Hi, the toy importer who supplies the big supermarket chain wants a radio-controlled winged robot dinosaur with its own remote, 100,000 a year. The chain reviews them every year on returns, and most returns are toys that a child has held still, twisted or dropped. So it has to put up with a leg, the head or the tail being held while it runs, a wing being grabbed, a sideways shove as hard as its own weight, and a fall off a table.

It walks on two legs that visibly stride, on smooth household floors, at 6 cm/s or better. It goes forwards and backwards, and it turns. Head and tail swing, the head at least 20 degrees each way, and the mouth moves. The eyes light up, it makes sounds, and it reacts to a hand on its head. On its back is a cannon that the child aims up and down by hand. The remote fires three soft-tipped darts from it one by one, all within three seconds. For the shelf it must be at least half a metre long, but no more than 65 cm, and the robot must stay under 1.1 kg. We need 0.4 hours of play on a charge, and a recharge in under four hours from an ordinary USB-C lead. The remote runs on batteries that any shop sells.

It has to pass the toy standard, EN 71. Batteries may only be reached with a tool, and dart tips must stay on under a 90 N pull. The cannon must not shoot nails, toothpicks or pen refills that a child pushes in. You know our trade: we mould plastic toys and put them together by hand at benches, with screwdrivers and small presses. The toolroom is stretched, so moulds should open straight. I can give you side slides on five tools at most.

The designer's answer:

**What the floor and the child ask**

At 1.1 kg the toy weighs 11 N. I take that as the worst vertical load on one foot, and as the sideways shove at floor level. A held limb is the harder case, because a geared motor pushes until something gives. The drives of legs, head and tail therefore need a defined slip point.

**Striding without balancing**

A leg that lifts needs the body's weight over the other foot. With the feet 88 mm apart and tyres 16 mm wide, the body would have to shift 36 mm sideways at every step. That needs more drives, and a fall at each fault. I keep both feet on the floor and let them roll instead. Each foot has two rollers 50 mm apart, so with the legs opposed the centre of mass may lie from 23 mm ahead of the hips to 27 mm behind them. In a turn both feet can stand at the same end of their stroke, which leaves only 6 mm ahead and 10 mm behind. The controller therefore parks the standing leg at mid-stroke with its brake on, timed from that leg's home switch, which leaves 14 and 18 mm.

A crank pin of 6 mm throw runs in a slot in each leg, 34.6 mm under the hip, and rocks the leg by 10° each way. At 100 mm the ankle sweeps 2 × 100 × sin 10° = 35 mm. A parallel link, 18 mm ahead of the leg, keeps the sole level.

One motor with a common crankshaft would drive both legs, but the toy could not turn. Each leg gets its own motor, and running one alone turns the toy.

**Backwards on the same feet**

One foot must hold while the other rolls. Ratchets in the rollers would do that, but only forwards. Instead, a rod from the crank pin works a lever whose shoe presses the front tyre while the pin is in the lower half of its turn. Reversing the motor reverses the stroke that is braked. The lever's arms are 27 and 4 mm, and the shoe goes about 1 mm into the tread at the bottom of the turn.

**One gearbox, three times**

Both legs and the neck-and-tail drive use the same gearbox: a size 130 motor and four spur stages of 10:35, which give 3.5⁴ = 150:1. At 0.07 N m the crank pushes the ankle with 0.07 / 0.006 × 40.6 / 100 = 4.7 N, more than one braked tyre can pass to the floor. The motor gives 3.7 V / 1,361 rad/s = 2.7 mN m per ampere. With half the torque lost in the gears it draws about 0.35 A and still turns the crank at about 70 rpm. I need 60.

A current limit alone protects the motor, but not the teeth when a child twists a leg. So the last wheel is loose on its 3 mm hexagonal shaft and drives it through spring-loaded dogs with 35° flanks. I expect slip at 0.15 to 0.2 N m, and at 0.27 if the grease is gone. Even then the crank pin sees 45 N at mid-swing, and 45 × 6.5 mm on its 6.8 mm root is about 10 MPa. At both ends of the swing the crank is at dead centre, and a twist on the leg loads pin and shaft without slipping the clutch. So pins and shafts have to be sized for a child's full pull there. The tail lever cannot be: 20 N at the tail's end, 250 mm behind its pivot, put 20 × 250 / 73 = 68.5 N on its slot, 91 mm ahead of where the tail clamps it. That makes 68.5 × 91 / 63 mm³ = 99 MPa in it, more than acetal bears. It and the neck spine must spring aside instead, until the rims meet.

Gears are nylon and acetal. Three meshes pair the two; the second is acetal on acetal and depends on its grease.

**A leg that takes a shove**

The leg's core is an acetal frame, and the ABS thigh shells are clamped to it. Two ribs, 10 mm high, flank the crank slot. With 11 N at the floor, 107 mm below the slot, the section at the slot sees 6 MPa; without the ribs it would see about 45. Just under the hip hub, where the ribs are lower, it is about 21 MPa. The frame turns on a 9.4 mm post moulded on the torso: 11 × 141.5 / 81 mm³ = 19 MPa, without counting the 3 × 12 screw in it. Acetal yields at about 60 MPa, ABS at about 40.

**One crank for both ends**

Separate motors for head and tail would make five with the cannon's, and two double motor bridges serve four. Head and tail therefore share one crank with a 12 mm throw, and always move together.

A single neck pivot turned by 26° would swing its 31 mm rim by 14 mm and open a gap for fingers. I split the bend over four pivots. The crank turns the first band by about 9.5°, and toothed and forked acetal links pass the bend on, growing to about 26° at the head. A 6 N spring draws the head straight and takes up the play, but it also bends the links' slender teeth, which costs some of the swing. The last band also works the jaw through a link. In the tail only the root is driven; the other segments hang on pegs and follow until their rims meet.

**Three darts, one spring**

Three sprung barrels would need three latches. One striker on a slow rotor does the same: three ramps draw it back 5 mm and drop it at each dart in turn. The spring stores 0.98 N/mm × (8.5² − 3.5²) / 2 = 29 mJ, the most that a dart can get. The ramps need about 0.05 N m of the gear motor's 0.06, which is a thin margin.

Each tube has a floor with a slot of 4.4 × 1.25 mm. The dart's flat tail passes it and meets the striker. The soft cup is moulded over the dart's head; at 90 N the 3 mm polypropylene neck sees 13 MPa.

**Power and leads**

A 650 mAh lithium cell lies in the belly behind a door with a captive screw. Three drives, sound and electronics draw about 1.5 A. The charger gives 0.25 A through a USB-C socket, and a resettable fuse guards the supply. A switch on each drive finds the home position.

Leads to the head run close to the neck's pivots, where they hardly stretch; the cannon's pass in below its pivot. The left leg's loom has a loop, so that it can be plugged in before the torso closes. The remote has twelve keys on a silicone mat and two AAA cells.

**Shells that draw straight**

At 100,000 a year, the shells are injection-moulded in ABS, 1.5 to 2.3 mm thick, mostly as halves that part where they meet. Only skull, throat and cannon nose need slides. Claws, crest, hands and tail cone are soft TPE, since they stick out and hit the floor first. Snap covers hide the thigh screws.

**Building and opening it**

Gearboxes, neck, tail, cannon, feet and arms are closed first as units. The right torso half lies on its side and takes speaker, third gearbox, tail and neck. One shoulder screw then ties these last three together. Boards and cannon follow, the left half closes with six screws, and the legs go on from outside. The wings snap in and pull out at about 30 N. The cell changes through its door; anything deeper means opening the torso.

**Check against the brief**

- Length: met, 560 mm with neck and tail straight, between the 500 and 650 asked.
- Head swing: missed. The geometry gives about 26° each way about the leaning pivots, which is 22° seen from above, but play and the bending of the links take some of it. The spring bends the three teeth by 0.2 to 0.3 mm, which takes about 2.3 + 3.1 + 1.4 = 6.8° off the head and leaves 17° seen from above. 20° from above takes 23.3° at the head, so bending and play may take only 2.7° together, and 0.05 mm of play in each fork takes 0.6 + 0.5 + 0.2 = 1.3° of that. The shanks must be wider and the last tooth must turn the head further, but the neck must still give when the head is held. The mouth moves with it.
- Reverse and turning: provided by the brakes and the two leg motors; to be tested on real floors.
- Speed: 2 × 35 mm × 1 turn/s = 69 mm/s without slip; to be tested. One braked tyre carries only about a quarter of the weight, so grip is the weak spot.
- Mass: estimated at 900 g; to be weighed, with the centre of mass.
- Play: 0.65 / 1.5 = 0.43 h. That is close, and the cut-off at 3.3 V takes some of it; to be tested. 0.4 h takes 0.6 Ah, so if more than 0.05 Ah stays in the cell, it must be a larger one.
- Recharge: met on paper, 0.65 / 0.25 = 2.6 h, or about 3 h with the taper, by USB-C; the limit is four.
- Three darts: one rotor turn takes 2 s at the motor's rated speed; to be tested with the striker's lock in place, given its thin margin. The torque with the lock has to be worked out first; over 0.06 N m it takes a stronger gear motor.
- Dart tips: the neck holds, with 13 MPa where polypropylene yields at about 30; the bond is to be tested, as is the toy against the rest of EN 71.
- Foreign objects: missed. The shafts of nails, toothpicks and refills stop on the floor of the tube, but a slender tip may reach the striker, and wire thinner than 1.25 mm passes. The striker needs a lock that only the full width of a dart's tail opens, at some cost to the rotor's thin margin.
- Batteries: met, both doors need a screwdriver. The remote takes AAA cells.
- Eyes, sound, touch and hand aiming (13 to 45°): provided.
- Held limbs: missed. The clutch's slip torque will scatter with its grease, and it gives no relief at the cranks' dead centres. Pins and shafts aren't sized for a child's full pull there, and 20 N at the tail's end overload the tail lever. It has to be worked out what pull the cranks must bear, and how tail lever and neck spine can carry the drive but spring aside before they break.
- Wing grab, shove and table fall: to be tested, as are the clutches with each limb held.
- Slides: met, three tools of the five allowed.
- Bench assembly: met in part. The leads need soldering and some joints glue, and 67 tapping screws are a lot of handwork. Can your benches solder and glue?

**What comes next**

The model that follows has none of these changes yet. All three hold up its release:

1. Lock the striker, and try it with nails, toothpicks and refills.
2. Stiffen the neck's teeth, and let the last one turn the head further.
3. Size the cranks for dead centre, and let neck spine and tail lever spring aside.

design.py (build123d, millimetres) builds the pieces and their assembly, and ends with product, the parts list, where each made piece names the folder of its shop programs. Its other words: bodies: what moves as one, the first standing still; joins: how the copies of a body hold; joints: a tree, each at 0 in the pose drawn; stops: copies that meet at the end of a range; loops: pins that close a linkage; couples: gears, screws, belts and cables; followers: pushed along until they touch; rolls: how it runs on the floor; springs: their two ends; cables: drawn only; order: each copy with the way it comes from, and how far; show: about six seconds of the product at work; along: threaded on before the wire is fixed; beside: lies by the product; yearly: how many are made in a year; spec: the ratings, loads, sizes and flows of such a product; drives: what moves each axis. Part 1 of 5:

FILE: design.py
"""Radio-controlled winged robot dinosaur with its remote. The snout points to -x, the left side to -y."""

import math
from collections import namedtuple
from functools import cache

from build123d import *


# ---------------------------------------------------------------- sizes: all mouldings
DRAFT = 0.75  # ribs, bosses and bores
SKIN_DRAFT = 3  # sculpted skins, at the parting
WALL = 1.7
PLAY, CLOSE_PLAY = 0.3, 0.2  # on the diameter of a moulded pivot, and of those whose play adds up
LEAD_IN = 0.4  # the chamfer on pegs and posts, and the countersink of bores
FIELD_DEEP, SEAM = 0.5, 1.2  # the sunk fields that carry the scales; the width of a moulded seam between plates
SCALE_HIGH, SCALE_ROOT = 0.3, 0.45
SEGMENT_SCALE = 4.2
Screw = namedtuple("Screw", "d length pilot clear boss well")
LARGE = Screw(2.6, 8, 2.05, 2.9, 5.4, 5.6)  # tapping screw 2.6 x 8
SMALL = Screw(2.2, 6.5, 1.75, 2.5, 4.6, 4.8)  # tapping screw 2.2 x 6.5
SPIGOT, SEAT = 1.0, 1.4  # a boss enters its well, and the floor under the screw's head
FLANGE_HEAD = 8  # washer-head screw 2.6 x 8 on the pivots
HIP_SCREW, HIP_HEAD = Screw(3, 12, 2.4, 3.3, 9.4, 0), 12  # washer-head screw 3 x 12, and the post that carries the body
DOOR_THREAD, DOOR_SCREW_LONG, DOOR_NUT, KEEPER = 2.5, 8, (5, 2), (6, 0.5)  # M2.5 on both doors; the nut; the washer that keeps the screw in its door
RING_BORE, RING_CORD, RING_GAP = 6, 1.5, 1.2  # friction O-ring 6 x 1.5 and the gap that squeezes it

# ---------------------------------------------------------------- sizes: gearbox, three alike
PINION_TEETH, WHEEL_TEETH = 10, 35
FINE, COARSE = 0.5, 0.7  # modules: the first three stages, the last
SHIFT, THINNING = 0.3, 0.12  # profile shift, and backlash on each gear, in modules
STAGE = WHEEL_TEETH / PINION_TEETH
FINE_CENTRES, COARSE_CENTRES = (m * (PINION_TEETH + WHEEL_TEETH) / 2 for m in (FINE, COARSE))
PIN_A = (COARSE_CENTRES, 0)  # carries the first and the third gear
PIN_B = (COARSE_CENTRES, FINE_CENTRES)  # carries the second
MOTOR_AT = (COARSE_CENTRES + FINE_CENTRES, 0)
GEAR_PIN, GEAR_PIN_LONG, GEAR_PIN_LOW = 2, 18, 0.3  # ISO 2338
GEAR_FACE, GEAR_STEP, GEAR_LOW = 2, 2.5, 4.5  # a wheel's face, level to level, the first level
OUTPUT_LOW, OUTPUT_FACE = GEAR_LOW + 3 * GEAR_STEP, 4
PINION_LOW, PINION_FACE, PINION_PRESS = GEAR_LOW - 0.1, 4, 0.07
CASE_WALL, CASE_HIGH = 1.5, OUTPUT_LOW + OUTPUT_FACE + 0.3
LID_TOP = CASE_HIGH + CASE_WALL
CASE_OUTLINE = [(-15.5, -15.5, 15), (8, -15.5, 20), (37, -12.2, 4), (37, 12.2, 4), (19, 24.5, 11), (-15.5, 15, 15)]
CASE_SCREWS = [(-16.6, 5.5), (38.7, -5), (15, 24.8)]
CASE_EARS, EAR_WAYS = [(42, 6), (3, 26)], (0, 90)
MOTOR_D, MOTOR_FLATS, MOTOR_BODY, MOTOR_CAP = 20.1, 15.1, 25, 5  # size 130 motor
MOTOR_SHAFT, MOTOR_SHAFT_LONG, MOTOR_BOSS, MOTOR_BOSS_HIGH = 2, 9, 6.1, 1.6
MOTOR_FACE, MOTOR_TAGS, MOTOR_KEY = 2.6, 6.6, 0.5  # its face over the floor; its tags and its shaft's flat off the axis
HEX, HEX_PRESS, SHAFT_LOW, SHAFT_HIGH = 3, 0.08, -6, 22  # drawn hexagon bar
JOURNAL, CAM_JOURNAL = 7, 9
CLUTCH_D, CLUTCH_DOGS, CLUTCH_DOG, CLUTCH_FLANK = 12.4, 6, 1, 35  # nylon on acetal, greased like the gears: it slips at 0.15 to 0.2 N m, and at 0.27 if it runs dry
DOG_ROOM = 0.3  # at each end of a dog, in the wheel's pocket
CLAWS, CLAW_WALL, CLAW_LONG = 3, 1.5, 5.8
CLUTCH_SPRING = dict(wire=1, outer=8.4, active_coils=3, free_length=10.8, fitted_length=8)
CLUTCH_SEAT, CLUTCH_PILOT = 1.5, 6
HOME_AT, HOME_LIFT = -90, 1.6  # the side on which the home switch lies, and how far its cam presses it
HOME_LONG, HOME_HIGH, HOME_THICK, HOME_PITCH, HOME_PLUNGER, HOME_FREE = 13.3, 6.5, 5.3, 8.3, 3.3, 7.2  # long-stroke microswitch
HOME_POST, HOME_STROKE, HOME_TAGS = 2.6, 2.1, 5.08  # it switches after 0.8; its tags, from the plunger's end: COM, NO, NC
LEG_THROW, WAG_THROW, WAG_ARM = 6, 12, (20.7, 23.6)  # the wag crank's arm lies between these levels, clear of the cradle's lips and the lid's screws
WAG_PIN, WAG_PIN_LONG, WAG_HEAD, WAG_THREAD, WAG_NUT = 4, 8, (7, 1.8), (3, 4.5), (5.5, 1.5)  # shoulder screw DIN 923 M3 x 8 in a thin nut
CRANK_DISC, CRANK_SEAT, CRANK_ROOT = 19, 5.5, 6.8  # its bearing in the torso, that bearing's depth, the root of its pin

# ---------------------------------------------------------------- sizes: neck, in its own frame: x back along it, z along its pivots
NECK_ROOT, NECK_RISE = (-88, 0, 182), 30
NECK_SLOT = 173.5  # the height of the spine's slot
NECK_PITCH = (24, 24, 27)  # root to band 2, to band 3, to the head
OVERLAP, NOSE, PEG = 4.5, 5, 4  # a rim reaches past its pivot; a nose reaches past its pivot; pivot pegs
NOSE_R = (26, 22.8, 21.2, 20.5)  # the noses in band 1, 2, 3 and the head
BANDS = [  # outlines from the front: x, radius
    [(-17, 26.8), (-8, 28.2), (0, 30), (OVERLAP, 31)],
    [(-17, 24.6), (-8, 25.4), (0, 26.2), (OVERLAP, 27.2)],
    [(-17.5, 23.8), (-8, 23.8), (0, 24.4), (OVERLAP, 25.2)],
]
BAND_FIELDS = [(-15, -1.5, 25.5), (-14.5, -1.5, 21.5), (-14, 0.5, 20)]  # from, to, half width
BAND_SCREW, BAND_SPREAD, THROAT_PLATE = -11.5, 15, (21, 19.8, 19.4)  # seams mark a plate of that half width under each band
NECK_SCREWS = (19, BAND_SCREW, BAND_SCREW, BAND_SCREW, -10.5)  # collar, bands and head: the bosses that clamp their vertebrae
COLLAR_LONG, COLLAR_WALL_AT = 23.5, 10
LINK_THICK, LINK_WIDE, LINK_STEP, LINK_DROP = 2, 3.5, 4.7, 2.7  # the jaw's link
SPINE_THICK, ROLLER_D, ROLLER_PLAY, SLOT_BAR = 2.5, 6, 0.6, 4  # spine and tail lever, the roller in the spine's slot, its rise and fall, the bars round a slot
VERTEBRA_Z = (-2 * SPINE_THICK - 0.3, -SPINE_THICK)  # they lie on two levels in turn
TOOTH_D, TOOTH_AHEAD, FORK_BEHIND = 5, (27.5, 24.3), (20, 28.5)  # a vertebra's and the spine's tooth lies in the fork of the next but one
FORK_PLAY, HEAD_SCREWS = 0.1, [(NECK_SCREWS[4], BAND_SPREAD), (NECK_SCREWS[4], -BAND_SPREAD / 2)]  # the second screw clears the jaw's link
NECK_HOOK, NECK_SPRING_Z, HOOK_PIN = 23, -9, 2.4  # the spring pulls that far behind the head's pivot, so that it draws the head straight
NECK_SPRING = dict(wire=0.6, outer=4.5, active_coils=75, free_length=48.5, fitted_length=68.5)  # 6 N: it outweighs the leaning head, and keeps each tooth on one flank

# ---------------------------------------------------------------- sizes: tail; each segment from its front pivot
TAIL_ROOT, TAIL_SWING = (63, 0, 142), 7.3
TAIL = [  # pivot to pivot, fall per mm, nose radius, outline (x, radius), field (from, to, half width), side boss (x, diameter)
    (61.5, 0, 22.5, [(10, 25), (15, 27.2), (23, 28), (37, 25.6), (52, 22.5), (66, 20.6)], (27, 59, 20), (48, 18)),
    (33, 0.12, 17.8, [(7.3, 19.8), (20, 19), (37.5, 17.6)], (12, 33, 16.5), (24, 16)),
    (33, 0.17, 14.8, [(6.9, 17), (20, 16.2), (37.5, 15)], (11, 33, 14.3), (25, 14)),
    (41, 0.23, 12.2, [(6.5, 14.4), (25, 13.6), (45.5, 12.6)], (11, 30, 11.5), None),
]
TAIL_SCREWS = [[(22, 13), (22, -13)], [(19, 0)], [(19, 0)], [(22, 0)]]
TAIL_RAMP = (-27, -3)  # where the tail lever steps down, ahead of a screw well of the torso
TIP_DROOP, TIP_BALL = 23, 9.8
TIP_BELL = [(10, 12.8), (20, 18), (21, 19), (25, 19)]
TIP_RIBS = [[(12, y), (18.2, 1.3 * y)] for y in (-8, 0, 8)]
TIP_PEG, TIP_PEGS = 2.4, (16, 7)
CONE_D, CONE_LONG, CONE_TIP, CONE_RIBS = 33, 66, 4.5, 8

# ---------------------------------------------------------------- sizes: torso, drawn from the side: x, height, half width
TORSO_WALL, TORSO_HALF = 2, 36
COLLAR_AT = (NECK_ROOT[0] + COLLAR_WALL_AT * math.cos(math.radians(NECK_RISE)), NECK_ROOT[2] - COLLAR_WALL_AT * math.sin(math.radians(NECK_RISE)))
CHEST_RIM = [(COLLAR_AT[0] + r * math.sin(math.radians(NECK_RISE)), COLLAR_AT[1] + r * math.cos(math.radians(NECK_RISE))) for r in (31.5, -34)]
TORSO = (  # top, bottom, half width, fullness of back and belly
    (*CHEST_RIM[0], *CHEST_RIM[1], 32, 0.58, 0.58), (-57, 203, -88, 126, 33.5, 0.6, 0.62), (-50, 202, -72, 105, 35, 0.63, 0.72), (-41, 202, -51, 91, TORSO_HALF, 0.65, 0.9),
    (-25, 201, -27, 84, TORSO_HALF, 0.66, 0.98), (0, 200, 0, 84, TORSO_HALF, 0.67, 0.98), (22, 191, 24, 88, 35, 0.7, 0.86), (46, 179, 48, 98, 32, 0.7, 0.68), (69, 171, 69, 112, 28, 0.6, 0.6))
BACK_FIELDS, BACK_LOW, BACK_SCALE = [(-55, -34), (-29, -10), (-6, 11)], 177, 4.8
BELLY_BAND, RUMP_FIELD = [(-100, 130), (-45, 134), (-45, 124), (-100, 117)], [(41, 130), (61, 128.5), (61, 120), (52, 114.5), (41, 118)]
SADDLE_FIELD, CHEST_RIB, FLANK_SEAM = (15, 19), [(-62.5, 195), (-66, 187), (-74, 176), (-83, 165.5)], [(-57.5, 175), (-53, 167), (-42, 173.5), (-22, 175)]
TORSO_SCREWS = [(-47, 194), (-2, 192), (44, 173), (52, 109), (-56, 103), (-67, 121)]
HIP, LEG_LONG, HIP_SWING = (-25, 141.5), 100, 10
CRANK_AT = (HIP[0], HIP[1] - LEG_THROW / math.sin(math.radians(HIP_SWING)))
GEARBOX_Y, GEARBOX_TURN = 8.2, {1: 0, -1: 125}  # a leg gearbox's floor off the middle; where the left and the right motor lie
WAG_AT = (-9, 0, 145)  # the gearbox for neck and tail
WAG_RIBS = {1: (-20.2, 4), -1: (-17, 0.5)}
BOARD_AT, BOARD_SIZE, BOARD_THICK, BOARD_KEYS, BOARD_NOTCH = (-20, 0, 180.5), (64, 42), 1.6, (-21, 21), 1.6
SOCKETS = {"cannon": (1, -11, 4), "wag": (1, 0, 4), "speaker": (1, 9, 2), "left": (-1, -13, 4), "head": (-1, -2, 4), "right": (-1, 9, 4)}  # edge, y, ways of JST PH
SUPPLY_AT = (-16, -12)  # an upright JST XH socket on the board's left side, which lies open until the torso is closed
CHARGER_AT, CHARGER_SIZE, CHARGER_KEYS = (39.6, 97.8), (30, 26), (7, 14)  # the charge board stands across the belly: its back and lower edge
CHARGER_SOCKETS, CHARGER_ROW = {"cell": (4.8, 3), "load": (-5.8, 2)}, 17.5  # y, ways of JST XH; how far up the board
USB_MOUTH, USB_GRIP, USB_WALL = (3.2, 9), (7, 13.2), 1.2  # USB-C: the socket, and the room for the plug's grip
WIRE_FORKS, FORK_TIP = {1: [(-58, 128)], -1: [(-55, 160), (20, 157), (20, 137)]}, 21  # they hold the looms off the spine, the tail lever and the rim
SOCKET_PITCH, WIRE_D, SUPPLY_PITCH, SUPPLY_WIRE_D, XH_MATED = 2, 1, 2.5, 1.4, 9.8  # JST PH with AWG 26, JST XH with AWG 22
BAY, BAY_TOP, BAY_HALF = (-47, 13, 71.5), 95, 19  # battery bay: front, rear, bottom
DOOR_SCREW, DOOR_THICK, DOOR_HALF, DOOR_LUG, DOOR_EDGE = 6.5, 2.4, 17, 4.5, 0.8  # the door lies on ledges, and the cell on two ribs along its edges
CELL_SIZE, CELL_FRONT, CELL_PLAY = (41.5, 30, 7), -39.8, 0.5  # pouch cell 703040
CELL_TOP = BAY[2] + DOOR_THICK + DOOR_EDGE + CELL_SIZE[2]
FOAM_SIZE, FOAM_GAP, ROOF_THICK, ROOF_STEP, ROOF_HIGH = (31, 24, 1.2), 0.9, 1.2, -21, 88.6  # the pad on the cell; the roof presses it, then steps up over the leads
PLUG_SIZE, PLUG_AT, PLUG_LOW = (6, 10, 16), -13, 2.2  # plug and socket stand in the roof, and reach that far under it
SWITCH_AT, SWITCH_SIZE, SWITCH_LEVER, SWITCH_TRAVEL, SWITCH_PINS = (23, 89.7), (12.7, 6.9, 8), (4, 3, 4), 4, 4.7
SPEAKER_AT, SPEAKER_Y, SPEAKER_D, SPEAKER_DEEP = (39, 130), 23, 28, 5
BRACKET = [(20, 168), (20, 192.8, 6), (55.5, 235.1, 9.5), (55.5, 160), (30, 160)]
BRACKET_IN, BRACKET_OUT, SADDLE = 20, 27, [(22, 192.5), (55.5, 178.5)]
BRACKET_FIELD = [(30, 177), (44, 202), (51, 202), (51, 177)]

# ---------------------------------------------------------------- sizes: leg, from the hip; z runs outward from the shells' parting
LEG_Y, LEG_WALL, LEG_INNER = 41, 2.2, 4
LEG_OUTLINE = [(-34, -92, 27, -94), (-39, -72, 23, -74), (-34, -56, 20, -58), (-26, -42, 21, -45), (-25, -28, 28, -37), (-25, -14, 44, -31), (-26, 0, 57, -20), (-27, 13, 64, -4)]
THIGH = tuple((*row, high, front, 0.7) for row, high, front in zip(LEG_OUTLINE, (20, 21, 21, 22, 24, 25, 25, 24), (0.8, 0.8, 0.85, 0.9, 0.9, 0.9, 0.9, 0.88)))
SHANK = tuple((*row, 13, 0.9, 0.9) for row in LEG_OUTLINE)
THIGH_DOME, SHANK_RAMP, INNER_SKIRT = 34, (-48, -60), 5
SKIRT = [(-60, -72), (-39, -74), (-33, -82.5, 6), (-5, -80.5, 40), (10, -79.5, 6), (18, -90, 4), (40, -88), (40, -110), (-60, -110)]
PANEL = [(-40, 14), (-24, 12, 30), (-10, 10.5, 30), (12, 12, 14), (19, -12, 30), (15, -27, 10), (1, -36, 30), (-20, -58, 9), (-42, -49)]
HIP_COVER = [(13, 27, 4), (32, 30, 16), (50, 12, 24), (51, -17, 16), (19, -32, 3), (23, -8, 30), (19, 12, 30)]
SHANK_FIELD = [(30, -45), (14, -44, 3), (7, -60, 12), (12, -74, 4), (30, -72)]
COVER_THICK, PANEL_SCALE = 1.1, 4.8
COVER_NOTCH = (26, 28.7)  # takes the hip cover's gate mark, and the blade that lifts it
PANEL_HOOKS, COVER_HOOKS = ((2, 0.25), (3, 0.55), (6, 0.8)), ((1, 0.5), (3, 0.5), (5, 0.5))  # on which side of its outline, how far along
HOOK_WIDE, HOOK_THICK, HOOK_LONG, HOOK_BARB, HOOK_FACE = 5, 1.2, 8, 0.65, [(-0.15, 15), (0.05, -0.1)]
THIGH_PADS = [(-9, 23, 40), (5, 30, 15), (42, 28, -35), (55, 14, -62), (58, -4, -95)]  # x, y, turn
LEG_SCREWS, KNEE_PIN = [(32, 14), (37, -12), (13, -14)], (-26, -67)  # under the covers
FRAME_Z, FRAME_HALF = (-1, 3), 7.8
HUB_D, HUB_LONG, ANKLE_HUB = 14, 8, 6  # the ankle's hub reaches that far inward
FRAME_RIB, RIB_TOP = 2.6, 13  # two ribs flank the crank's slot against side loads
FRAME_RIBS = {-1: [(-3, 5), (-20, RIB_TOP), (-70, RIB_TOP), (-94, 10), (-100, 4)], 1: [(-3, 5), (-20, RIB_TOP), (-50, RIB_TOP), (-66, 4)]}  # front and rear: y, top
LINK_AHEAD, LINK_BOW, LINK_SEAT = 18, 5, 7.6  # the parallel link lies as far ahead as the thigh allows, and is bowed round the foot's rim
ROD_Z, ROD_THICK, ROD_BOW = 3.4, 2.6, 8.2
CRANK_END = LEG_Y + ROD_Z + ROD_THICK + 0.3 - GEARBOX_Y
POST_ENDS = [(HIP, LEG_Y + sum(FRAME_Z) / 2 + HUB_LONG / 2 + 0.2), ((HIP[0] - LINK_AHEAD, HIP[1]), LEG_Y + FRAME_Z[1] + 0.2)]  # the torso's posts for frame and link

# ---------------------------------------------------------------- sizes: foot, from the floor under the ankle; z runs outward from its middle
FOOT_Y, SOLE, ANKLE = 44, 3, 42.1
FOOT = tuple((x, top, x, SOLE, half, full, 1) for x, top, half, full in (
    (-52, 31, 17, 0.75), (-41, 38, 19, 0.75), (-31, 46, 19.5, 0.72), (-25, 59, 19.5, 0.75), (-17, 68, 19.5, 0.72), (2, 68, 19.5, 0.72), (14, 58, 19.5, 0.7), (28, 44, 19, 0.75), (41, 30, 16, 0.8)))
FOOT_TOP, HEEL = 62, [(16, 47), (41, 18)]
SIDE_PLATE = [(-15, 5.5, 3), (38, 5.5, 2), (40, 17, 4), (8, 23, 40), (-16, 19, 5)]
FOOT_FIELDS = [[(-42, 45), (-36, 45), (-31, 20), (-37, 18)], [(-31, 56), (-25, 56), (-22, 40), (-12, 28), (-22, 25), (-29, 38)]]
PLATE_SEAM, ANKLE_RINGS = [(13.5, 23), (10, 17.5), (14.5, 13), (11, 7.5)], [(17.5, 20), (24, 26.5)]
FOOT_SCREWS = [(-41, 12), (4, 10)]
ROLLERS, TYRE_D, TYRE_WIDE, RIM_D, AXLE, AXLE_LONG = (-23, 27), 18, 16, 12, 3, 24
BRAKE_AT, BRAKE_PIN, SHOE_PRESS = (ROLLERS[0] - 4, 25), 3.6, 0.2
TOE_AT, TOE_SPREAD = (-52.2, 24), 14
TOE = [(0, 0, 4.5, 4), (-7, -1.4, 5, 3.9), (-14.5, -5.5, 4.6, 3.9), (-20.5, -12.5, 3.4, 3.2), (-23, -19, 2, 2), (-23.4, -22.5, 0.9, 0.9)]  # x, z, half width, half height
SPUR = [(17, 6, 48), (26, 12, 43), (38, 14, 38), (48, 10, 34), (58, 5.5, 32), (67, 4, 28.5), (73, 3, 22), (76.5, 1.6, 14)]  # x, half width, top
SPUR_UNDER = [*HEEL, (50, 19.5), (60, 22.5), (68, 20), (74, 11)]

# ---------------------------------------------------------------- sizes: head. Its outside is given level, from its pivot; its shells are drawn in the neck's frame
HEAD_FALL, HEAD_RIM, HEAD_WALL = 25, 4.5, 2  # the parting, against the neck
SKULL = [(HEAD_RIM, 24.2, 24.2, 0.57), (-6, 26, 24, 0.66), (-22, 27.5, 21, 0.78), (-42, 25, 10, 0.8), (-59, 20.5, -1, 0.8), (-71, 16, -10, 0.8), (-78, 13, -18, 0.8)]  # x, half width, top, fullness
SNOUT = 5.5
THROAT = [(HEAD_RIM, 24.2, 24, 0.57), (-6, 26, 22, 0.66), (-22, 27.5, 20, 0.7), (-34, 26.5, 19, 0.7)]  # x, half width, depth, fullness
THROAT_CUT = [(-35, 3), (-33, -8), (-24, -14), (-20, -30), (-80, -30), (-80, 3)]
CROWN = [(-90, 20), (-40, 24.5), (2, 24.5), (25, 22), (45, 18.5), (62, 15.5)]  # the line on which the crest lies
EYE = [(-79, 12.5, 1), (-77, 17.3, 1), (-60, 20, 60), (-33, 22.8, 40), (-8, 9.5, 0.8), (-20, 13.2, 8), (-31, 10.5, 10), (-47, 10, 30), (-60, 12.5, 30)]
CHEEK, CHEEK_D, CHEEK_OUT = -19, 23, 29
LIP_RIDGE, CHEEK_SEAM = [(-77, 10.7), (-60, 10.7), (-47, 8.2), (-35, 8.5)], [(-15, 19), (-6, 13), (-3, 7), (-4, 1)]
JAW = [(-16, 20, 14, 0.7), (-28, 21.5, 18, 0.7), (-40, 21, 17, 0.7), (-52, 18, 12.5, 0.7), (-60, 14.5, 9.5, 0.7)]  # x, half width, depth, fullness
JAW_RIM, JAW_TIP, GUM = [(-17, -16), (-72, -59)], 8, [(-44, 0), (-37, 4)]  # the gum rises toward the cheek
JAW_FIELD = [(-62, 4), (-52, 12), (-26, 16)]  # its half width
JAW_PIN, JAW_PIN_Y, JAW_PEG = 3, -BAND_SPREAD, 4
JAW_LINK = NECK_PITCH[2] + BAND_SCREW - CHEEK + 0.3
LOWER_TEETH, UPPER_TEETH = (-46, -51, -56, -60.5), (-44, -52, -60)
CREST = [(-81, 6, 22.6), (-73, 12, 25), (-60, 17.5, 29), (-44, 22, 33), (-26, 23, 34), (-8, 22, 32)]  # x, half width, top
HORN = [(-58, 15, 3.5, 3.5), (-40, 19.5, 6, 7), (-15, 25, 7, 9), (8, 29.5, 6, 7.5), (27, 33, 4.2, 5), (37, 34.5, 2.6, 3.4), (44, 35.5, 4.6, 5.6), (49, 36, 3.2, 4), (53, 36.5, 1.2, 2)]  # x, y, half width, height
HORN_RIB = 4
CREST_TABS, CREST_TAB, CREST_BARB = [(-62, 0), (-34, -14.8), (-34, 14.8), (-14, -16.4), (-14, 16.4)], (6, 1.6), 0.7  # they snap through the crown
DOME_AT, DOME_SIZE, DOME_SKIRT, DOME_WALL = -19, (25, 15, 13), 5, 1.4  # half length, half width, height
EYE_WINDOW, LIP_NOTCH = [(-62, 14.5, 1), (-62, 18, 1), (-31, 19.5, 2), (-31, 13, 2)], [(-64, -5), (-64, 3), (-58, 5.6), (-35, 1), (-35, -5)]
LAMP_AT, PALATE_Z, PALATE_THICK, PALATE_RIBS, PALATE_PEG = (-48, 11, -9), 2.7, 1.3, (-70, -57), 1.8

# ---------------------------------------------------------------- sizes: arm, from the shoulder; z runs outward from its middle
SHOULDER_AT, ARM_Y, ARM_RANGE = (-76, 148), 44.5, (-22, 38)  # any further back, and the thigh would strike the elbow
LAND_R, LAND_GAP = 4.9, 0.3  # round each friction ring a land keeps the joint from rocking
ARM_LUG, ARM_LUG_R = (-4, 56), (5.6, 9.6)  # the shoulder's stop
SHOULDER_D, ARM_DEEP, ARM_WALL = 29, 8.5, 1.5
ELBOW, ELBOW_D, WRIST, WRIST_D = (-5, -37), 18, (-33, -24), 11
UPPER_ARM = [(-3, -13, 8, 8.2), (-14, -13.5, 4.5, 8.2), (-24, -12, 3, 7.8), (-31, -11, 2.5, 7.4), (-37, -11, 2, 7)]  # y, front, rear, depth
ARM_RIDGE = [(-1, -7, -3, 7.5), (-7, -11, -4.5, 9.4), (-16, -12, -5.5, 9.2), (-25, -10.5, -5, 8.6), (-33, -8, -4.5, 6)]
FOREARM = (13, 7.5, 8.5, 7.4)  # width and depth at the elbow, at the wrist
WRIST_GAP, WRIST_PEG = 2.7, 4
WRIST_RANGE = (58, 267)
WRIST_RING, WRIST_RING_GAP = 4, 1.2  # friction O-ring 4 x 1.5 and the gap that squeezes it
ARM_SCREWS = [(0, 0), (-16, -31.9)]
FINGER, FINGER_SPREAD = [(6, 0, 2.2, 2.6), (14, 1.6, 2.7, 3), (22, 2, 2.8, 3.2), (31, 0.8, 2, 2.2), (38, -1.4, 0.8, 0.8)], 10  # x, z, half width, half height

# ---------------------------------------------------------------- sizes: wing, from its socket: span, chord
WING_AT, WING_PITCH, WING_RISE = (-30, 186.6), 6, 20
WING_TAB, TAB_THICK, TAB_LONG, TAB_BARB = 20, 5.6, 12, 0.5
WING = [(0, -20), (20, -15, 30), (44, -15, 14), (51, -20, 1), (46, -30, 0.8), (57, -22, 6), (80, 5, 60), (100, 50, 90), (102, 110, 0.6), (97, 83, 8), (82, 70, 10), (75, 80, 0.7), (67, 63, 12),
        (48, 50, 12), (41, 56, 0.7), (35, 39, 10), (21, 28, 9), (12, 33, 0.7), (8, 20, 8), (0, 13)]
WING_ARM = [(1, -18), (20, -13.5, 30), (45, -13.5, 14), (55, -19, 3), (78, 5, 40), (84, 20, 2), (70, 19, 2), (56, 10, 4), (35, 3, 3), (29, 6, 2), (14, -5, 3), (9, 6, 2), (1, 10)]
WING_LEDGE = [(95, 17.6), (70.6, 16.8, 1), (57, 8, 4), (35, 0.8, 3), (29, 3, 1), (14, -7.3, 4), (7.7, 3, 1), (0, 5), (0, 40), (95, 40)]  # the arm is hollow ahead of it
WING_BEAM = [*WING_ARM[:6], (64, 19, 4), (44, 10.5, 10), (1, 10)]  # under the arm: a rim, braced by a zigzag against twisting
WING_BRACES, BEAM_DEEP, BEAM_RIB = [(2.5, 2), (17, -13), (22, 9), (40, -13), (44, 9), (62, -11), (65, 18)], 3.6, 2
WING_FINGERS = [[(79, 10), (91, 38), (98.5, 70), (100.6, 100)], [(59, 8), (69, 32), (75, 56), (75, 76)], [(31, 1), (38, 24), (41, 52)], [(9, 0), (11.5, 16), (12, 29)]]
WING_SPAR, WING_CUFF = 4, [(2.5, -15.8), (6.5, -15), (6.5, 3), (2.5, 6)]
WING_VEINS = [[(12.5, 15), (21, 13), (24, 19), (36.5, 20)], [(41, 33), (52, 30), (55, 37), (70.5, 39)], [(75.5, 57), (83, 53), (86, 60), (95, 59)]]
WING_GROOVES, WING_GRILLE = [[(28, -10), (44, -10)], [(58, -11), (71, 2)]], ((59, -16.8), (75, -0.2), 10)  # the grille's ends on the leading edge, and its ribs
WING_STUDS, WEB_THICK = [(10, -9), (25, -6), (49, -3), (72, 10)], 1.6

# ---------------------------------------------------------------- sizes: cannon, x back along the barrel from over its pivot
CANNON_AT, CANNON_OVER, CANNON_RANGE = (46, 209), 3.6, (13, 45)  # any lower, and its drum would lie on the back
BREECH_END, BREECH_D = 26, 33
BREECH_FLUTES = [[(11.5, y), (21, y)] for y in (-12.5, 4.5, 8.5, 12.5)]
DRUM, DRUM_FLATS, DRUM_SLOT = [(-46, 33), (-58, 49), (-86, 49), (-90, 43)], 12, (-83, -59, 4)  # x, across flats
SPIGOT_D, SPIGOT_END, PLATE_AT, PLATE_THICK, PLATE_HOLD = 30, -100.6, -97, 2, 12.2  # the muzzle's plate lies between two ribs of that inner radius
NOSE_WINDOW, NOSE_BARB = (7.6, 2.6, 5.6), 0.7  # its width, from and to along the nose
NOSE_SHAPE = [(20, 0), (20.5, 2), (19.5, 12), (17.5, 13), (17, 18.5), (15.5, 20)]  # radius, height
TUBES, TUBE_RADIUS, TUBE_D, TUBE_BORE, TUBE_END = 3, 8, 7.6, 5, -117
DART_SLOT = (4.4, 1.25)
DART_LONG, DART_FIN, DART_TAIL, DART_BARB, DART_NECK = 54, 1, 4, 0.2, 3  # the striker drives its tail that far: 0.8 g leave at 6 m/s with 14 mJ
DART_SHANK, DART_CROSS = TUBE_BORE - 0.3, 15  # its shank is a cross from there on
DART_HEAD = [(DART_NECK / 2, 0), (DART_NECK / 2, 3.05), (1.95, 3.05), (1.95, 3.6), (1, 4.9), (0, 4.9)]  # radius, height: its bead keys the cup that is moulded over it
CUP_D, CUP_LONG = 12, 9.4
DARTS_AT = [(-23, 72 + 14 * k) for k in range(TUBES)]  # they lie behind the feet
RAMP_HIGH, RAMP_FROM, RAMP_TO = 5, 30, 97
STRIKER_D, STRIKER_LONG, STRIKER_DOME = 6, 14, 6
INDEX_R, INDEX_FACE, INDEX_THICK = 11.8, 3.6, 1.4  # the rotor's cam disc: the radius of its lobes, its back ahead of the motor
INDEX_LOBE = (-26, -46, -56, -76)  # the home switch closes 34 degrees past each tube, and the braked rotor parks clear of the dart
ROTOR_JOURNAL = 2.7  # runs in the muzzle
STRIKER_SPRING = dict(wire=0.5, outer=3.8, active_coils=18, free_length=24.5, fitted_length=21)
GUN_MOTOR_AT, GUN_MOTOR = -69, (12, 10, 24)  # N20 gear motor
CANNON_SCREWS = [(-24, 8), (-24, -9), (-36, -1), (19, -6)]
CANNON_LUG, CANNON_LUG_R = (-101, -71), (8, 12)  # its stop in the bracket

# ---------------------------------------------------------------- sizes: remote, from its middle key and its parting
REMOTE_AT, REMOTE_TURN, REMOTE_TOP = (84, -151, 14), 1, 16
KEY_PROUD, MAT_Z, MAT_THICK, TACT_HIGH = 1.4, 7.9, 1, 1.5
REMOTE_PLAN, REMOTE_ENDS = [(-34, 31.5), (-20, 31.5), (-3, 28.5), (12, 34), (27, 37.5)], (33, 34)  # x, half width; the round ends
KEY_RINGS, KEY_RING, KEY_MIDDLE, KEY_OVAL, KEY_GAP = (-27, 27), (12.5, 19), 19, (8, 19), 3
GRIP_GROOVES = [(-49, 15), (-41, 20), (-32, 23), (-23, 23), (-14, 20), (-5, 15)]  # x, inner end
PAD_POSTS = [(x, y) for x in (-36, 36) for y in (-13, 13)]  # under the board
PAD_LEADS = (17, 18)  # where the cells' leads are soldered
PAD_BOARD, PAD_BOARD_Z, PAD_SCREWS, PAD_DOOR_SCREW, PAD_DOOR_SUNK = (98, 44), 4.5, [(0, 17), (0, -17)], 31.5, 2.2
PAD_DOOR, PAD_TAB, PAD_NUT_AT = 1.3, 4.2, 5.4  # the door's thickness, its tab's half width, the nut over the floor
CONTACT, CONTACT_SLOT, CONTACT_TAG = (9, 0.4), 1, (3, 7.1, 8.7, 0.45)  # the plates slide into slots; their tags (width, barb, end, its height) snap behind the bay's floor
DOOR_TAIL, DOOR_TAIL_WIDE, DOOR_RIB = -31.8, 12, 4.8  # the door hooks under the floor beyond the contacts; its rib lies between the cells
REMOTE_SCREWS, CELL_BAY, AAA = [(-56, 0), (42, 25), (42, -25)], (51, 22.4, 13), (10.3, 44.3)

LEG_POSE = {1: 6.4, -1: -6.4}  # forward: left, right
WAG_POSE = -54
TAIL_POSE = (-6, -4.8, -3, -1)
ARM_POSE, WRIST_POSE = {1: 0, -1: 25}, {1: 76, -1: 85}
CANNON_POSE = 39.4


# ---------------------------------------------------------------- shapes that many pieces use
# A moulded piece is drawn with its mould's pull along z. The halves of a shell meet on z = 0.

def cos(degrees):
    return math.cos(math.radians(degrees))


def sin(degrees):
    return math.sin(math.radians(degrees))


def tan(degrees):
    return math.tan(math.radians(degrees))


def polar(radius, angle, centre=(0, 0)):
    return centre[0] + radius * cos(angle), centre[1] + radius * sin(angle)


def bearing(a, b):
    """The direction from a to b, in degrees."""
    return math.degrees(math.atan2(b[1] - a[1], b[0] - a[0]))


def between(table, x):
    """The value at x on straight lines through the (x, value) pairs."""
    table = sorted(table)
    k = min(max(sum(p[0] <= x for p in table), 1), len(table) - 1)
    (a, u), (b, v) = table[k - 1], table[k]
    return u + (v - u) * (x - a) / (b - a)


def cut(*tools):
    add(list(tools), mode=Mode.SUBTRACT)


def hand(side):
    """Turns the piece that is being built into its mirror image, for side -1."""
    if side < 0:
        mirror(about=Plane.XY, mode=Mode.REPLACE)


def rod(a, b, d, d_end=None):
    """A cylinder or cone from a to b."""
    a, way = Vector(a), Vector(b) - Vector(a)
    if d_end is None or abs(d_end - d) < 1e-6:
        return Solid.make_cylinder(d / 2, way.length, Plane(a, z_dir=way))
    return Solid.make_cone(d / 2, d_end / 2, way.length, Plane(a, z_dir=way))


def pin(at, z0, z1, d, grow=0):
    """A round feature along z, d across at z0. grow 1 or -1: it widens or narrows toward z1 by the draft."""
    return rod((*at, z0), (*at, z1), d, d + 2 * grow * tan(DRAFT) * abs(z1 - z0))


def post(at, z0, z1, d, grow=-1, lead=LEAD_IN):
    """A pin whose end at z1 is chamfered."""
    r = d / 2 + grow * tan(DRAFT) * abs(z1 - z0)
    return turned([(0, z0), (d / 2, z0), (r, z1 - math.copysign(lead, z1 - z0)), (r - lead, z1), (0, z1)], Pos(*at))


def countersink(at, z, d, way, lead=LEAD_IN):
    """The lead-in of a bore that runs that way along z from its mouth at z."""
    return rod((*at, z - 0.1 * way), (*at, z + (lead + 0.3) * way), d + 2 * lead + 0.2, d - 0.6)


def inset(points, by):
    """The polygon with each side moved inward."""
    turn = math.copysign(1, sum(a[0] * b[1] - a[1] * b[0] for a, b in zip(points, points[1:] + points[:1])))
    out = []
    for a, p, b in zip(points[-1:] + points[:-1], points, points[1:] + points[:1]):
        u, v = polar(1, bearing(a, p) + 90 * turn), polar(1, bearing(p, b) + 90 * turn)
        reach = by / (1 + u[0] * v[0] + u[1] * v[1])
        out.append((p[0] + (u[0] + v[0]) * reach, p[1] + (u[1] + v[1]) * reach, *p[2:]))
    return out


def outline(points, z=0.0):
    """A closed outline through corners (x, y) or (x, y, radius)."""
    edges, ends = [], []
    for a, p, b in zip(points[-1:] + points[:-1], points, points[1:] + points[:1]):
        corner = Vector(p[0], p[1], z)
        u, v = ((Vector(q[0], q[1], z) - corner).normalized() for q in (a, b))
        half, radius = u.get_angle(v) / 2, p[2] if len(p) > 2 else 0
        ends.append((corner + u * (radius / tan(half)), corner + (u + v).normalized() * (radius / sin(half) - radius), corner + v * (radius / tan(half))))
    for here, after in zip(ends, ends[1:] + ends[:1]):
        if (here[0] - here[2]).length > 1e-6:
            edges.append(Edge.make_three_point_arc(*here))
        edges.append(Edge.make_line(here[2], after[0]))
    return Wire(edges)


def prism(points, z0, z1, grow=0, draft=DRAFT):
    """The outline at z0, carried to z1. grow 1 or -1: it widens or narrows on the way by the draft."""
    if not grow:
        return Solid.extrude(Face(outline(points, z0)), (0, 0, z1 - z0))
    return Solid.make_loft([outline(points, z0), outline(inset(points, -grow * tan(draft) * abs(z1 - z0)), z1)], ruled=True)


def rect(x0, x1, y0, y1, radius=0):
    return [(x0, y0, radius), (x1, y0, radius), (x1, y1, radius), (x0, y1, radius)]


def both_sides(side):
    """An outline that is alike on both sides of the x axis."""
    return side + [(x, -y, *radius) for x, y, *radius in side[::-1]]


def block(x0, x1, y0, y1, z0, z1, grow=0, radius=0):
    return prism(rect(x0, x1, y0, y1, radius), z0, z1, grow)


def strip(path, width, round_ends=True):
    """The outline of a bar of that width along the path."""
    line = [polar(width / 2, bearing(path[1], path[0]), path[0]), *path[1:-1], polar(width / 2, bearing(path[-2], path[-1]), path[-1])] if round_ends else list(path)
    ways = [bearing(a, b) for a, b in zip(line, line[1:])]
    bends = [(b - a + 180) % 360 - 180 for a, b in zip(ways[:1] + ways, ways + ways[-1:])]
    sides = [[(*polar(width / 2 / cos(bend / 2), way + bend / 2 + 90 * s, p), 0.45 * width * (round_ends and k in (0, len(line) - 1))) for k, (p, way, bend) in enumerate(zip(line, ways[:1] + ways, bends))] for s in (-1, 1)]
    return sides[0] + sides[1][::-1]


def seam(path, z0, z1=50, width=SEAM):
    return prism(strip(path, width, False), z0, z1, 1)


def across(points, y0, y1):
    """A prism along y on an outline in x and z."""
    return prism(points, -y1, -y0).moved(Plane.XZ.location)


def turned(profile, at=Location()):
    """A body of revolution about z, from a closed outline in radius and height."""
    return Solid.revolve(Face(outline(profile)).moved(Plane.XZ.location), 360, Axis.Z).moved(at)


def sector(at, r0, r1, a0, a1, z0, z1, grow=-1):
    """A piece of a ring, from angle a0 to a1. grow 1 or -1: its wall thickens or thins toward z1 by the draft."""
    more = grow * tan(DRAFT) * abs(z1 - z0)
    section = Face(outline([(r0, z0), (r1, z0), (r1 + more, z1), (r0 - more, z1)])).moved(Plane.XZ.location)
    return Solid.revolve(section, a1 - a0, Axis.Z).moved(Pos(*at) * Rot(0, 0, a0))


def polygon(corners, across_flats, at=(0, 0), turn=0):
    return [polar(across_flats / 2 / cos(180 / corners), turn + k * 360 / corners, at) for k in range(corners)]


def arch(ax, ay, bx, by, high, full_a, full_b, base, tilt_x, tilt_y):
    """A section that stands on the line from a to b. full: 0.55 rounds that flank like an ellipse, 1 makes it nearly square."""
    a, b, up = Vector(ax, ay, base), Vector(bx, by, base), Vector(tilt_x, tilt_y, 1) * high
    half = (b - a) / 2
    lean = half.normalized() * min(tan(SKIN_DRAFT) * high, 0.04 * half.length)
    poles = [a, a + (up + lean) * full_a, a + up + half * (1.05 - full_a), b + up - half * (1.05 - full_b), b + (up - lean) * full_b, b]
    return Wire([Edge.make_bspline(poles, [0, 0, 0, 0, 0.5, 0.5, 1, 1, 1, 1], 3), Edge.make_line(b, a)])


def even(rows, count):
    """Rows at even steps, on curves that pass through the given ones and never overshoot them."""
    steps = [max(math.dist(a[0:2], b[0:2]), math.dist(a[2:4], b[2:4])) + 0.5 * abs(a[4] - b[4]) for a, b in zip(rows, rows[1:])]
    rates = [[(v - u) / h for u, v in zip(a, b)] for a, b, h in zip(rows, rows[1:], steps)]
    slopes = [rates[0], *([2 * p * q / (p + q) if p * q > 0 else 0 for p, q in zip(a, b)] for a, b in zip(rates, rates[1:])), rates[-1]]
    out = []
    for i in range(count):
        s, k = i * sum(steps) / (count - 1), 0
        while k < len(steps) - 1 and s > steps[k]:
            s, k = s - steps[k], k + 1
        t, h = s / steps[k], steps[k]
        out.append([(1 + 2 * t) * (1 - t) ** 2 * a + t * (1 - t) ** 2 * h * p + t * t * (3 - 2 * t) * b + t * t * (t - 1) * h * q for a, b, p, q in zip(rows[k], rows[k + 1], slopes[k], slopes[k + 1])])
    return out


@cache
def skin(rows, wall=0.0, start=None, end=None, count=20):
    """Half of a sculpted body, lofted through rows (ax, ay, bx, by, high, full_a, full_b[, base]).
    wall: that far under the surface, and a little past the parting. start, end: None leaves that end open, 0 closes it flat, a depth adds a dome."""
    rows, laid = [(*r, 0)[:8] for r in rows], []
    for k, r in enumerate(rows):
        before, after = rows[max(k - 1, 0)], rows[min(k + 1, len(rows) - 1)]
        way = bearing(r[0:2], r[2:4])
        steep = [min(1 / abs(sin(bearing(before[i:i + 2], after[i:i + 2]) - way)), 2.2) for i in (0, 2)]
        run = math.dist([before[0] + before[2], before[1] + before[3]], [after[0] + after[2], after[1] + after[3]]) / 2
        rise, sink = math.hypot(1, (after[4] + after[7] - before[4] - before[7]) / run), 0.4 * abs(wall)
        laid.append([*polar(wall * steep[0], way, r[0:2]), *polar(-wall * steep[1], way, r[2:4]), r[4] - wall * rise + sink, r[5], r[6], r[7] - sink, 0, 0])
    for depth in (start, end):
        r, inner = laid[0], laid[1]
        middle, next_middle = ((r[0] + r[2]) / 2, (r[1] + r[3]) / 2), ((inner[0] + inner[2]) / 2, (inner[1] + inner[3]) / 2)
        out = bearing(r[0:2], r[2:4]) + 90
        out += 180 * (cos(out - bearing(next_middle, middle)) < 0)
        slope = (r[7] - inner[7]) / math.dist(middle, next_middle)
        shifted = lambda by, f: [*(v for i in (0, 2) for v in polar(by, out, (middle[0] + (r[i] - middle[0]) * f, middle[1] + (r[i + 1] - middle[1]) * f))), r[4] * f, r[5], r[6], r[7] + slope * by, *polar(-tan(1.2) * (depth == 0), out)]
        if depth:
            laid = [shifted((depth - wall) * math.sqrt(1 - f * f), f) for f in (0.12, 0.25, 0.4, 0.55, 0.7, 0.82, 0.92)] + laid
        else:
            laid[0] = shifted(-wall if depth == 0 else 0.6 * abs(wall), 1)
        laid.reverse()
    return Solid.make_loft([arch(*r) for r in even(laid, count)])


def hit(solid, origin, way):
    """Where a ray from outside first meets the solid, and the normal there."""
    origin = Vector(origin)
    return min(solid.find_intersection_points(Axis(origin, way)), key=lambda found: (found[0] - origin).length)


def height(solid, at):
    return hit(solid, (*at, 200), (0, 0, -1))[0].Z


def within(points, p):
    """Whether p lies inside the polygon."""
    return sum((a[1] > p[1]) != (b[1] > p[1]) and p[0] < a[0] + (b[0] - a[0]) * (p[1] - a[1]) / (b[1] - a[1]) for a, b in zip(points, points[1:] + points[:1])) % 2 == 1


def honeycomb(points, pitch):
    """The centres of the cells that fill the polygon."""
    x0, x1, y0, y1 = (f(p[i] for p in points) for i in (0, 1) for f in (min, max))
    columns, rows = int((x1 - x0) / pitch / cos(30) / 2) + 1, int((y1 - y0) / pitch / 2) + 1
    cells = [((x0 + x1) / 2 + i * pitch * cos(30), (y0 + y1) / 2 + (j + i % 2 / 2) * pitch) for i in range(-columns, columns + 1) for j in range(-rows - 1, rows + 1)]
    return [c for c in cells if all(within(points, polar(0.3 * pitch, a, c)) for a in range(0, 360, 60))]


def scales(solid, rays, pitch):
    """A six-sided scale where each ray meets the solid."""
    cell = Solid.make_loft([outline(polygon(6, 0.9 * pitch), -SCALE_ROOT), outline(polygon(6, 0.9 * pitch - 1.1), SCALE_HIGH)], ruled=True)
    spots = [hit(solid, *ray) for ray in rays]
    return [cell.moved(Plane(p, x_dir=Vector(1, 0, 0) - n * n.X, z_dir=n).location) for p, n in spots]


def pilot(screw, at, z0, z1):
    """A tapping screw's hole, from its mouth at z0."""
    way = math.copysign(1, z1 - z0)
    return rod((*at, z0 - way), (*at, z1), screw.pilot + 0.02, screw.pilot - 2 * tan(0.55) * abs(z1 - z0))


def boss(screw, at, top, foot=0.0, step=None):
    """A screw boss up to the skin at top, with a spigot that locates it in the well opposite. step: four ribs end at that height, and hold a lever on it.
    Gives what stands in the shell, what stands out of it, and the pilot hole."""
    low = foot if step is None else step
    cross = lambda half, z1: prism([polar(math.hypot(u, v), turn + bearing((0, 0), (u, v)), at) for turn in range(45, 360, 90) for u, v in ((screw.boss / 2 + half + 0.5, -half), (screw.boss / 2 + half + 0.5, half), (half, half))], low, z1, 1)
    stands = [pin(at, low, top + 8, screw.boss + 0.4, 1)] + [cross(0.55, top + 8)] * (step is not None)
    juts = [post(at, low + 0.5, foot - SPIGOT, screw.boss - 0.02 + 0.02 * (low - foot), lead=0.3)] + ([pin(at, step, 1, screw.boss + 0.3, 1), cross(0.5, 1)] if step and step < 0 else [])
    return stands, juts, [pilot(screw, at, foot - SPIGOT, min(top - 1.2, foot + 8.5 * screw.pilot))]


def well(screw, at, top, foot=0.0):
    """The tube in which a screw's head sits, opposite a boss."""
    seat = foot + SPIGOT + SEAT
    stands = [pin(at, foot, top + 8, screw.well + 2.4, 1)]
    return stands, [], [pin(at, seat, top + 20, screw.well, 1), pin(at, foot - 1, seat + 1, screw.clear), pin(at, foot - 1, foot + SPIGOT, screw.boss + 0.2)]


def tube(rows):
    """A claw or finger: ellipses (x, y, z, half width, half height) that stand square to its course."""
    ways = [Vector(b[0] - a[0], 0, b[2] - a[2]) for a, b in zip(rows[:1] + rows, rows[1:] + rows[-1:])]
    ways[0] = Vector(math.copysign(1, ways[0].X), 0, 0)
    rings = [[Plane(r[:3], x_dir=(0, 1, 0), z_dir=way).from_local_coords((r[3] * sin(a), r[4] * cos(a), 0)) for a in range(0, 360, 30)] for r, way in zip(rows, ways)]
    return Solid.make_loft([Wire([Edge.make_spline(ring, periodic=True, parameters=list(range(13)))]) for ring in rings])


def knob(at, z0, z1, d, edge):
    """A drafted round boss with a rounded edge."""
    return turned([(0, z0), (d / 2, z0), (d / 2 - tan(2 * DRAFT) * (z1 - z0), z1, edge), (0, z1)], Pos(*at))


def gather(*features):
    """The parts of several bosses and wells, sorted into three lists."""
    return [[solid for f in features for solid in f[k]] for k in range(3)]


# ---------------------------------------------------------------- gearbox: the output shaft is z, the case's floor z = 0

def teeth(count, module, shift, z0, z1):
    """A 20 degree involute gear with a tooth on +x."""
    pitch = count * module / 2
    base, root, tip = pitch * cos(20), pitch - module * (1.25 - shift), pitch + module * (0.9 + shift)
    involute = lambda r: math.degrees(math.tan(a := math.acos(min(base / r, 1))) - a)
    half = lambda r: math.degrees(math.pi / 2 + 2 * shift * tan(20) - THINNING) / count + involute(pitch) - involute(r)
    edges = []
    for k in range(count):
        flank = lambda s, turn=k * 360 / count: [(*polar(r, turn + s * half(r)), z0) for r in (root, (base + tip) / 2, tip)]
        up, down, following = flank(-1), flank(1), flank(-1, (k + 1) * 360 / count)
        edges += [Edge.make_three_point_arc(*up), Edge.make_line(up[2], down[2]), Edge.make_three_point_arc(*down[::-1]), Edge.make_line(down[0], following[0])]
    return Solid.extrude(Face(Wire(edges)), (0, 0, z1 - z0))


def hex_bore(z0, z1, mouth, way):
    """The shaft is pressed in at mouth, that way along z."""
    return prism(polygon(6, HEX - HEX_PRESS), z0, z1).fuse(countersink((0, 0), mouth, HEX - HEX_PRESS, way, 0.6))


def dogs(room=0.0):
    """The clutch's V-shaped teeth, standing on z = 0. room: that much longer at each end."""
    foot = 0.2 + (CLUTCH_DOG + 0.1) / tan(CLUTCH_FLANK)
    tooth = prism([(-foot, -0.1), (foot, -0.1), (0.2, CLUTCH_DOG), (-0.2, CLUTCH_DOG)], 3.5 - room, CLUTCH_D / 2 - 0.4 + room).moved(Plane.YZ.location)
    return [tooth.rotate(Axis.Z, k * 360 / CLUTCH_DOGS) for k in range(CLUTCH_DOGS)]

def clutch_claws(z0, z1, odd):
    """The clutch disc slides on these and drives the home cam by them, far from the axis, where they rub little."""
    share, r = 180 / CLAWS, CLUTCH_D / 2 - 0.05
    return [sector((0, 0), r - CLAW_WALL, r, (2 * k + odd) * share + 1, (2 * k + odd + 1) * share - 1, z0, z1) for k in range(CLAWS)]


def motor_outline(gap):
    """The motor's can, with its flats toward the gears."""
    r, flat = MOTOR_D / 2 + gap, MOTOR_FLATS / 2 + gap
    side = math.sqrt(r * r - flat * flat)
    at = lambda x, y: (MOTOR_AT[0] + x, y, 0)
    return Wire([Edge.make_line(at(flat, -side), at(flat, side)), Edge.make_three_point_arc(at(flat, side), at(0, r), at(-flat, side)),
                 Edge.make_line(at(-flat, side), at(-flat, -side)), Edge.make_three_point_arc(at(-flat, -side), at(0, -r), at(flat, -side))])


def motor_cup(gap, z0, z1):
    return Solid.make_loft([motor_outline(gap).moved(Pos(0, 0, z0)), motor_outline(gap + tan(DRAFT) * (z1 - z0)).moved(Pos(0, 0, z1))], ruled=True)


def crush_rib(side, y, half, z):
    """A section of the ribs whose crests hold the motor's flats, and keep its pinion in mesh."""
    crest, root = (MOTOR_AT[0] + side * (MOTOR_FLATS / 2 + gap) for gap in (0.02, 0.8))
    return outline([(crest, y - 0.15), (root, y - half), (root, y + half), (crest, y + 0.15)], z)


def home_switch_place():
    """The switch lies under the case's floor, its plunger toward the shaft."""
    return Rot(0, 0, HOME_AT + 90) * Pos(-HOME_PLUNGER, HOME_LIFT - CAM_JOURNAL / 2 - HOME_FREE, -CASE_WALL - HOME_THICK)


def make_gear_case():
    bottom = MOTOR_FACE - MOTOR_BODY
    with BuildPart() as case:
        add(prism(CASE_OUTLINE, CASE_HIGH, -CASE_WALL, -1))
        add([prism(strip([at, (0.9 * at[0], 0.88 * at[1])], SMALL.boss + 0.2), CASE_HIGH, CASE_HIGH - 7.5, -1) for at in CASE_SCREWS])
        add(motor_cup(1.3, bottom - CASE_WALL, -1))
        cut(prism(inset(CASE_OUTLINE, CASE_WALL), CASE_HIGH, 0, -1), motor_cup(0.05, bottom, 0.5), prism(inset(CASE_OUTLINE, CASE_WALL - LEAD_IN), CASE_HIGH + 0.1, CASE_HIGH - 0.9, -1, 30))
        add([pin(PIN_A, GEAR_LOW - 0.2, -0.5, 4.4, 1), pin(PIN_B, GEAR_LOW + GEAR_STEP - 0.2, -0.5, 3.8, 1)])
        add([Solid.make_loft([crush_rib(s, y, 1.1, bottom - 0.5), crush_rib(s, y, 0.6, 0)], ruled=True) for s in (-1, 1) for y in (-4.8, 4.8)])
        cut(*(pin((s * HOME_PITCH / 2, 0), HOME_THICK - 1, HOME_THICK + 3, HOME_POST + 0.1).moved(home_switch_place()) for s in (-1, 1)))
        cut(*(pilot(SMALL, at, CASE_HIGH, CASE_HIGH - 6) for at in CASE_SCREWS))
        cut(*(pin(at, GEAR_PIN_LOW, CASE_HIGH, GEAR_PIN + 0.01, 1) for at in (PIN_A, PIN_B)))
        cut(countersink(PIN_A, GEAR_LOW - 0.2, GEAR_PIN, -1, 0.3), countersink(PIN_B, GEAR_LOW + GEAR_STEP - 0.2, GEAR_PIN, -1, 0.3), countersink((0, 0), 0, CAM_JOURNAL + 0.2, -1, 0.3))
        cut(pin((0, 0), 1, -3, CAM_JOURNAL + 0.2), block(MOTOR_AT[0] - 3.6, MOTOR_AT[0] + 3.6, -8, 8, bottom - 3, bottom + 1, radius=2))  # bearing; window for the motor's tags
    return case.part


def make_gear_lid():
    """Its registers enter the case before it meets the sprung wheel or the pin at PIN_A."""
    over_second, pin_top = GEAR_LOW + 2 * GEAR_STEP + GEAR_FACE + 0.5, GEAR_PIN_LOW + GEAR_PIN_LONG + 0.1
    with BuildPart() as lid:
        add(prism(CASE_OUTLINE, CASE_HIGH, LID_TOP))
        add([prism(strip([at, (0.7 * at[0], 0.6 * at[1])], 5.6), CASE_HIGH, LID_TOP) for at in CASE_SCREWS])
        add([prism([(2.8, -2.4, 2), (2.8, 2.4, 2), (-8, 6.8), (-8, -6.8)], CASE_HIGH, LID_TOP).moved(Pos(*at) * Rot(0, 0, turn)) for at, turn in zip(CASE_EARS, EAR_WAYS)])
        add(pin(PIN_B, over_second, LID_TOP - 0.5, 4.4, 1))
        add([pin((MOTOR_AT[0] + 3.5, y), MOTOR_FACE, LID_TOP - 0.5, 2.6, 1) for y in (-6.5, 6.5)])  # these hold the motor in its cup
        add(block(MOTOR_AT[0] + 1.5, MOTOR_AT[0] + 3.3, -1.5, 1.5, PINION_LOW + PINION_FACE + 0.6, LID_TOP - 0.5, 1))  # and this the pinion in its mesh, clear of its gate
        add([prism(rect(*box), CASE_HIGH + 0.2, CASE_HIGH - 3.6, -1) for box in ((-1, 6, -13.9, -12.85), (34.35, 35.4, -2, 2), (-13.8, -12.75, -1.3, 1))])
        add([pin(at, LID_TOP - 0.5, pin_top + 0.8, 3.9) for at in (PIN_A, PIN_B)])
        cut(*(pin(at, 0, pin_top, GEAR_PIN + 0.05) for at in (PIN_A, PIN_B)), countersink(PIN_A, CASE_HIGH, GEAR_PIN, 1, 0.6), countersink(PIN_B, over_second, GEAR_PIN, 1, 0.6))
        cut(*(pin(at, 0, LID_TOP + 1, SMALL.clear) for at in CASE_SCREWS + CASE_EARS), pin((0, 0), 0, LID_TOP + 1, JOURNAL + 0.2), countersink((0, 0), LID_TOP, JOURNAL + 0.2, -1, 0.3))
    return lid.part


def make_motor_pinion():
    with BuildPart() as pinion:
        add(teeth(PINION_TEETH, FINE, SHIFT, 0, PINION_FACE))
        cut(pin((0, 0), -1, 9, MOTOR_SHAFT - PINION_PRESS).cut(block(MOTOR_KEY, 2, -2, 2, -2, 10)), rod((0, 0, -0.1), (0, 0, 0.8), MOTOR_SHAFT + 0.8, 2 * MOTOR_KEY - 0.1))
    return pinion.part


def compound_gear(module, top):
    with BuildPart() as gear:
        add(teeth(WHEEL_TEETH, FINE, -SHIFT, 0, GEAR_FACE))
        add(teeth(PINION_TEETH, module, SHIFT, GEAR_FACE, top))
        Cylinder(GEAR_PIN / 2 + 0.06, 20, mode=Mode.SUBTRACT)
        cut(countersink((0, 0), 0, GEAR_PIN + 0.12, 1, 0.3))
    return gear.part


def make_reduction_gear():
    return compound_gear(FINE, 2 * GEAR_STEP - 0.2)


def make_final_gear():
    return compound_gear(COARSE, GEAR_STEP + OUTPUT_FACE + 0.1)


def make_output_wheel():
    with BuildPart() as wheel:
        add(teeth(WHEEL_TEETH, COARSE, -SHIFT, 0, OUTPUT_FACE))
        cut(turned([(3.9, 2.2), (9, 2.2), (9.2, OUTPUT_FACE + 1), (3.7, OUTPUT_FACE + 1)]))  # cored to a web
        cut(*(dog.moved(Pos(0, 0, -0.2)) for dog in dogs(DOG_ROOM)), pin((0, 0), -1, OUTPUT_FACE + 1, HEX / cos(30) + 0.15), countersink((0, 0), 0, HEX / cos(30) + 0.15, 1))
    return wheel.part


def make_clutch_disc():
    thick = OUTPUT_LOW - 0.2 - CLUTCH_SEAT - CLUTCH_SPRING["fitted_length"]
    with BuildPart() as disc:
        add([pin((0, 0), -thick, 0, CLUTCH_D), post((0, 0), -1, -thick - 2.5, CLUTCH_PILOT, 0, 0.3), *dogs(), *clutch_claws(-1, -thick - CLAW_LONG, 1)])
        cut(pin((0, 0), -10, 5, HEX / cos(30) + 0.2), countersink((0, 0), -thick - 2.5, HEX / cos(30) + 0.2, 1, 0.3))
    return disc.part


def make_home_cam():
    """The shaft's lower journal, the spring's seat, and the lobe that presses the home switch once a turn."""
    with BuildPart() as cam:
        add([pin((0, 0), 0.2, CLUTCH_SEAT, CLUTCH_D), post((0, 0), 1, CLUTCH_SEAT + 2, CLUTCH_PILOT, 0, 0.3), pin((0, 0), -CASE_WALL - 0.2, 1, CAM_JOURNAL), *clutch_claws(1, CLUTCH_SEAT + CLAW_LONG, 0)])
        add(pin((HOME_LIFT / 2, 0), -1, SHAFT_LOW, CAM_JOURNAL - HOME_LIFT - 0.1, -1))
        cut(hex_bore(-10, 5, CLUTCH_SEAT + 2, -1))
    return cam.part
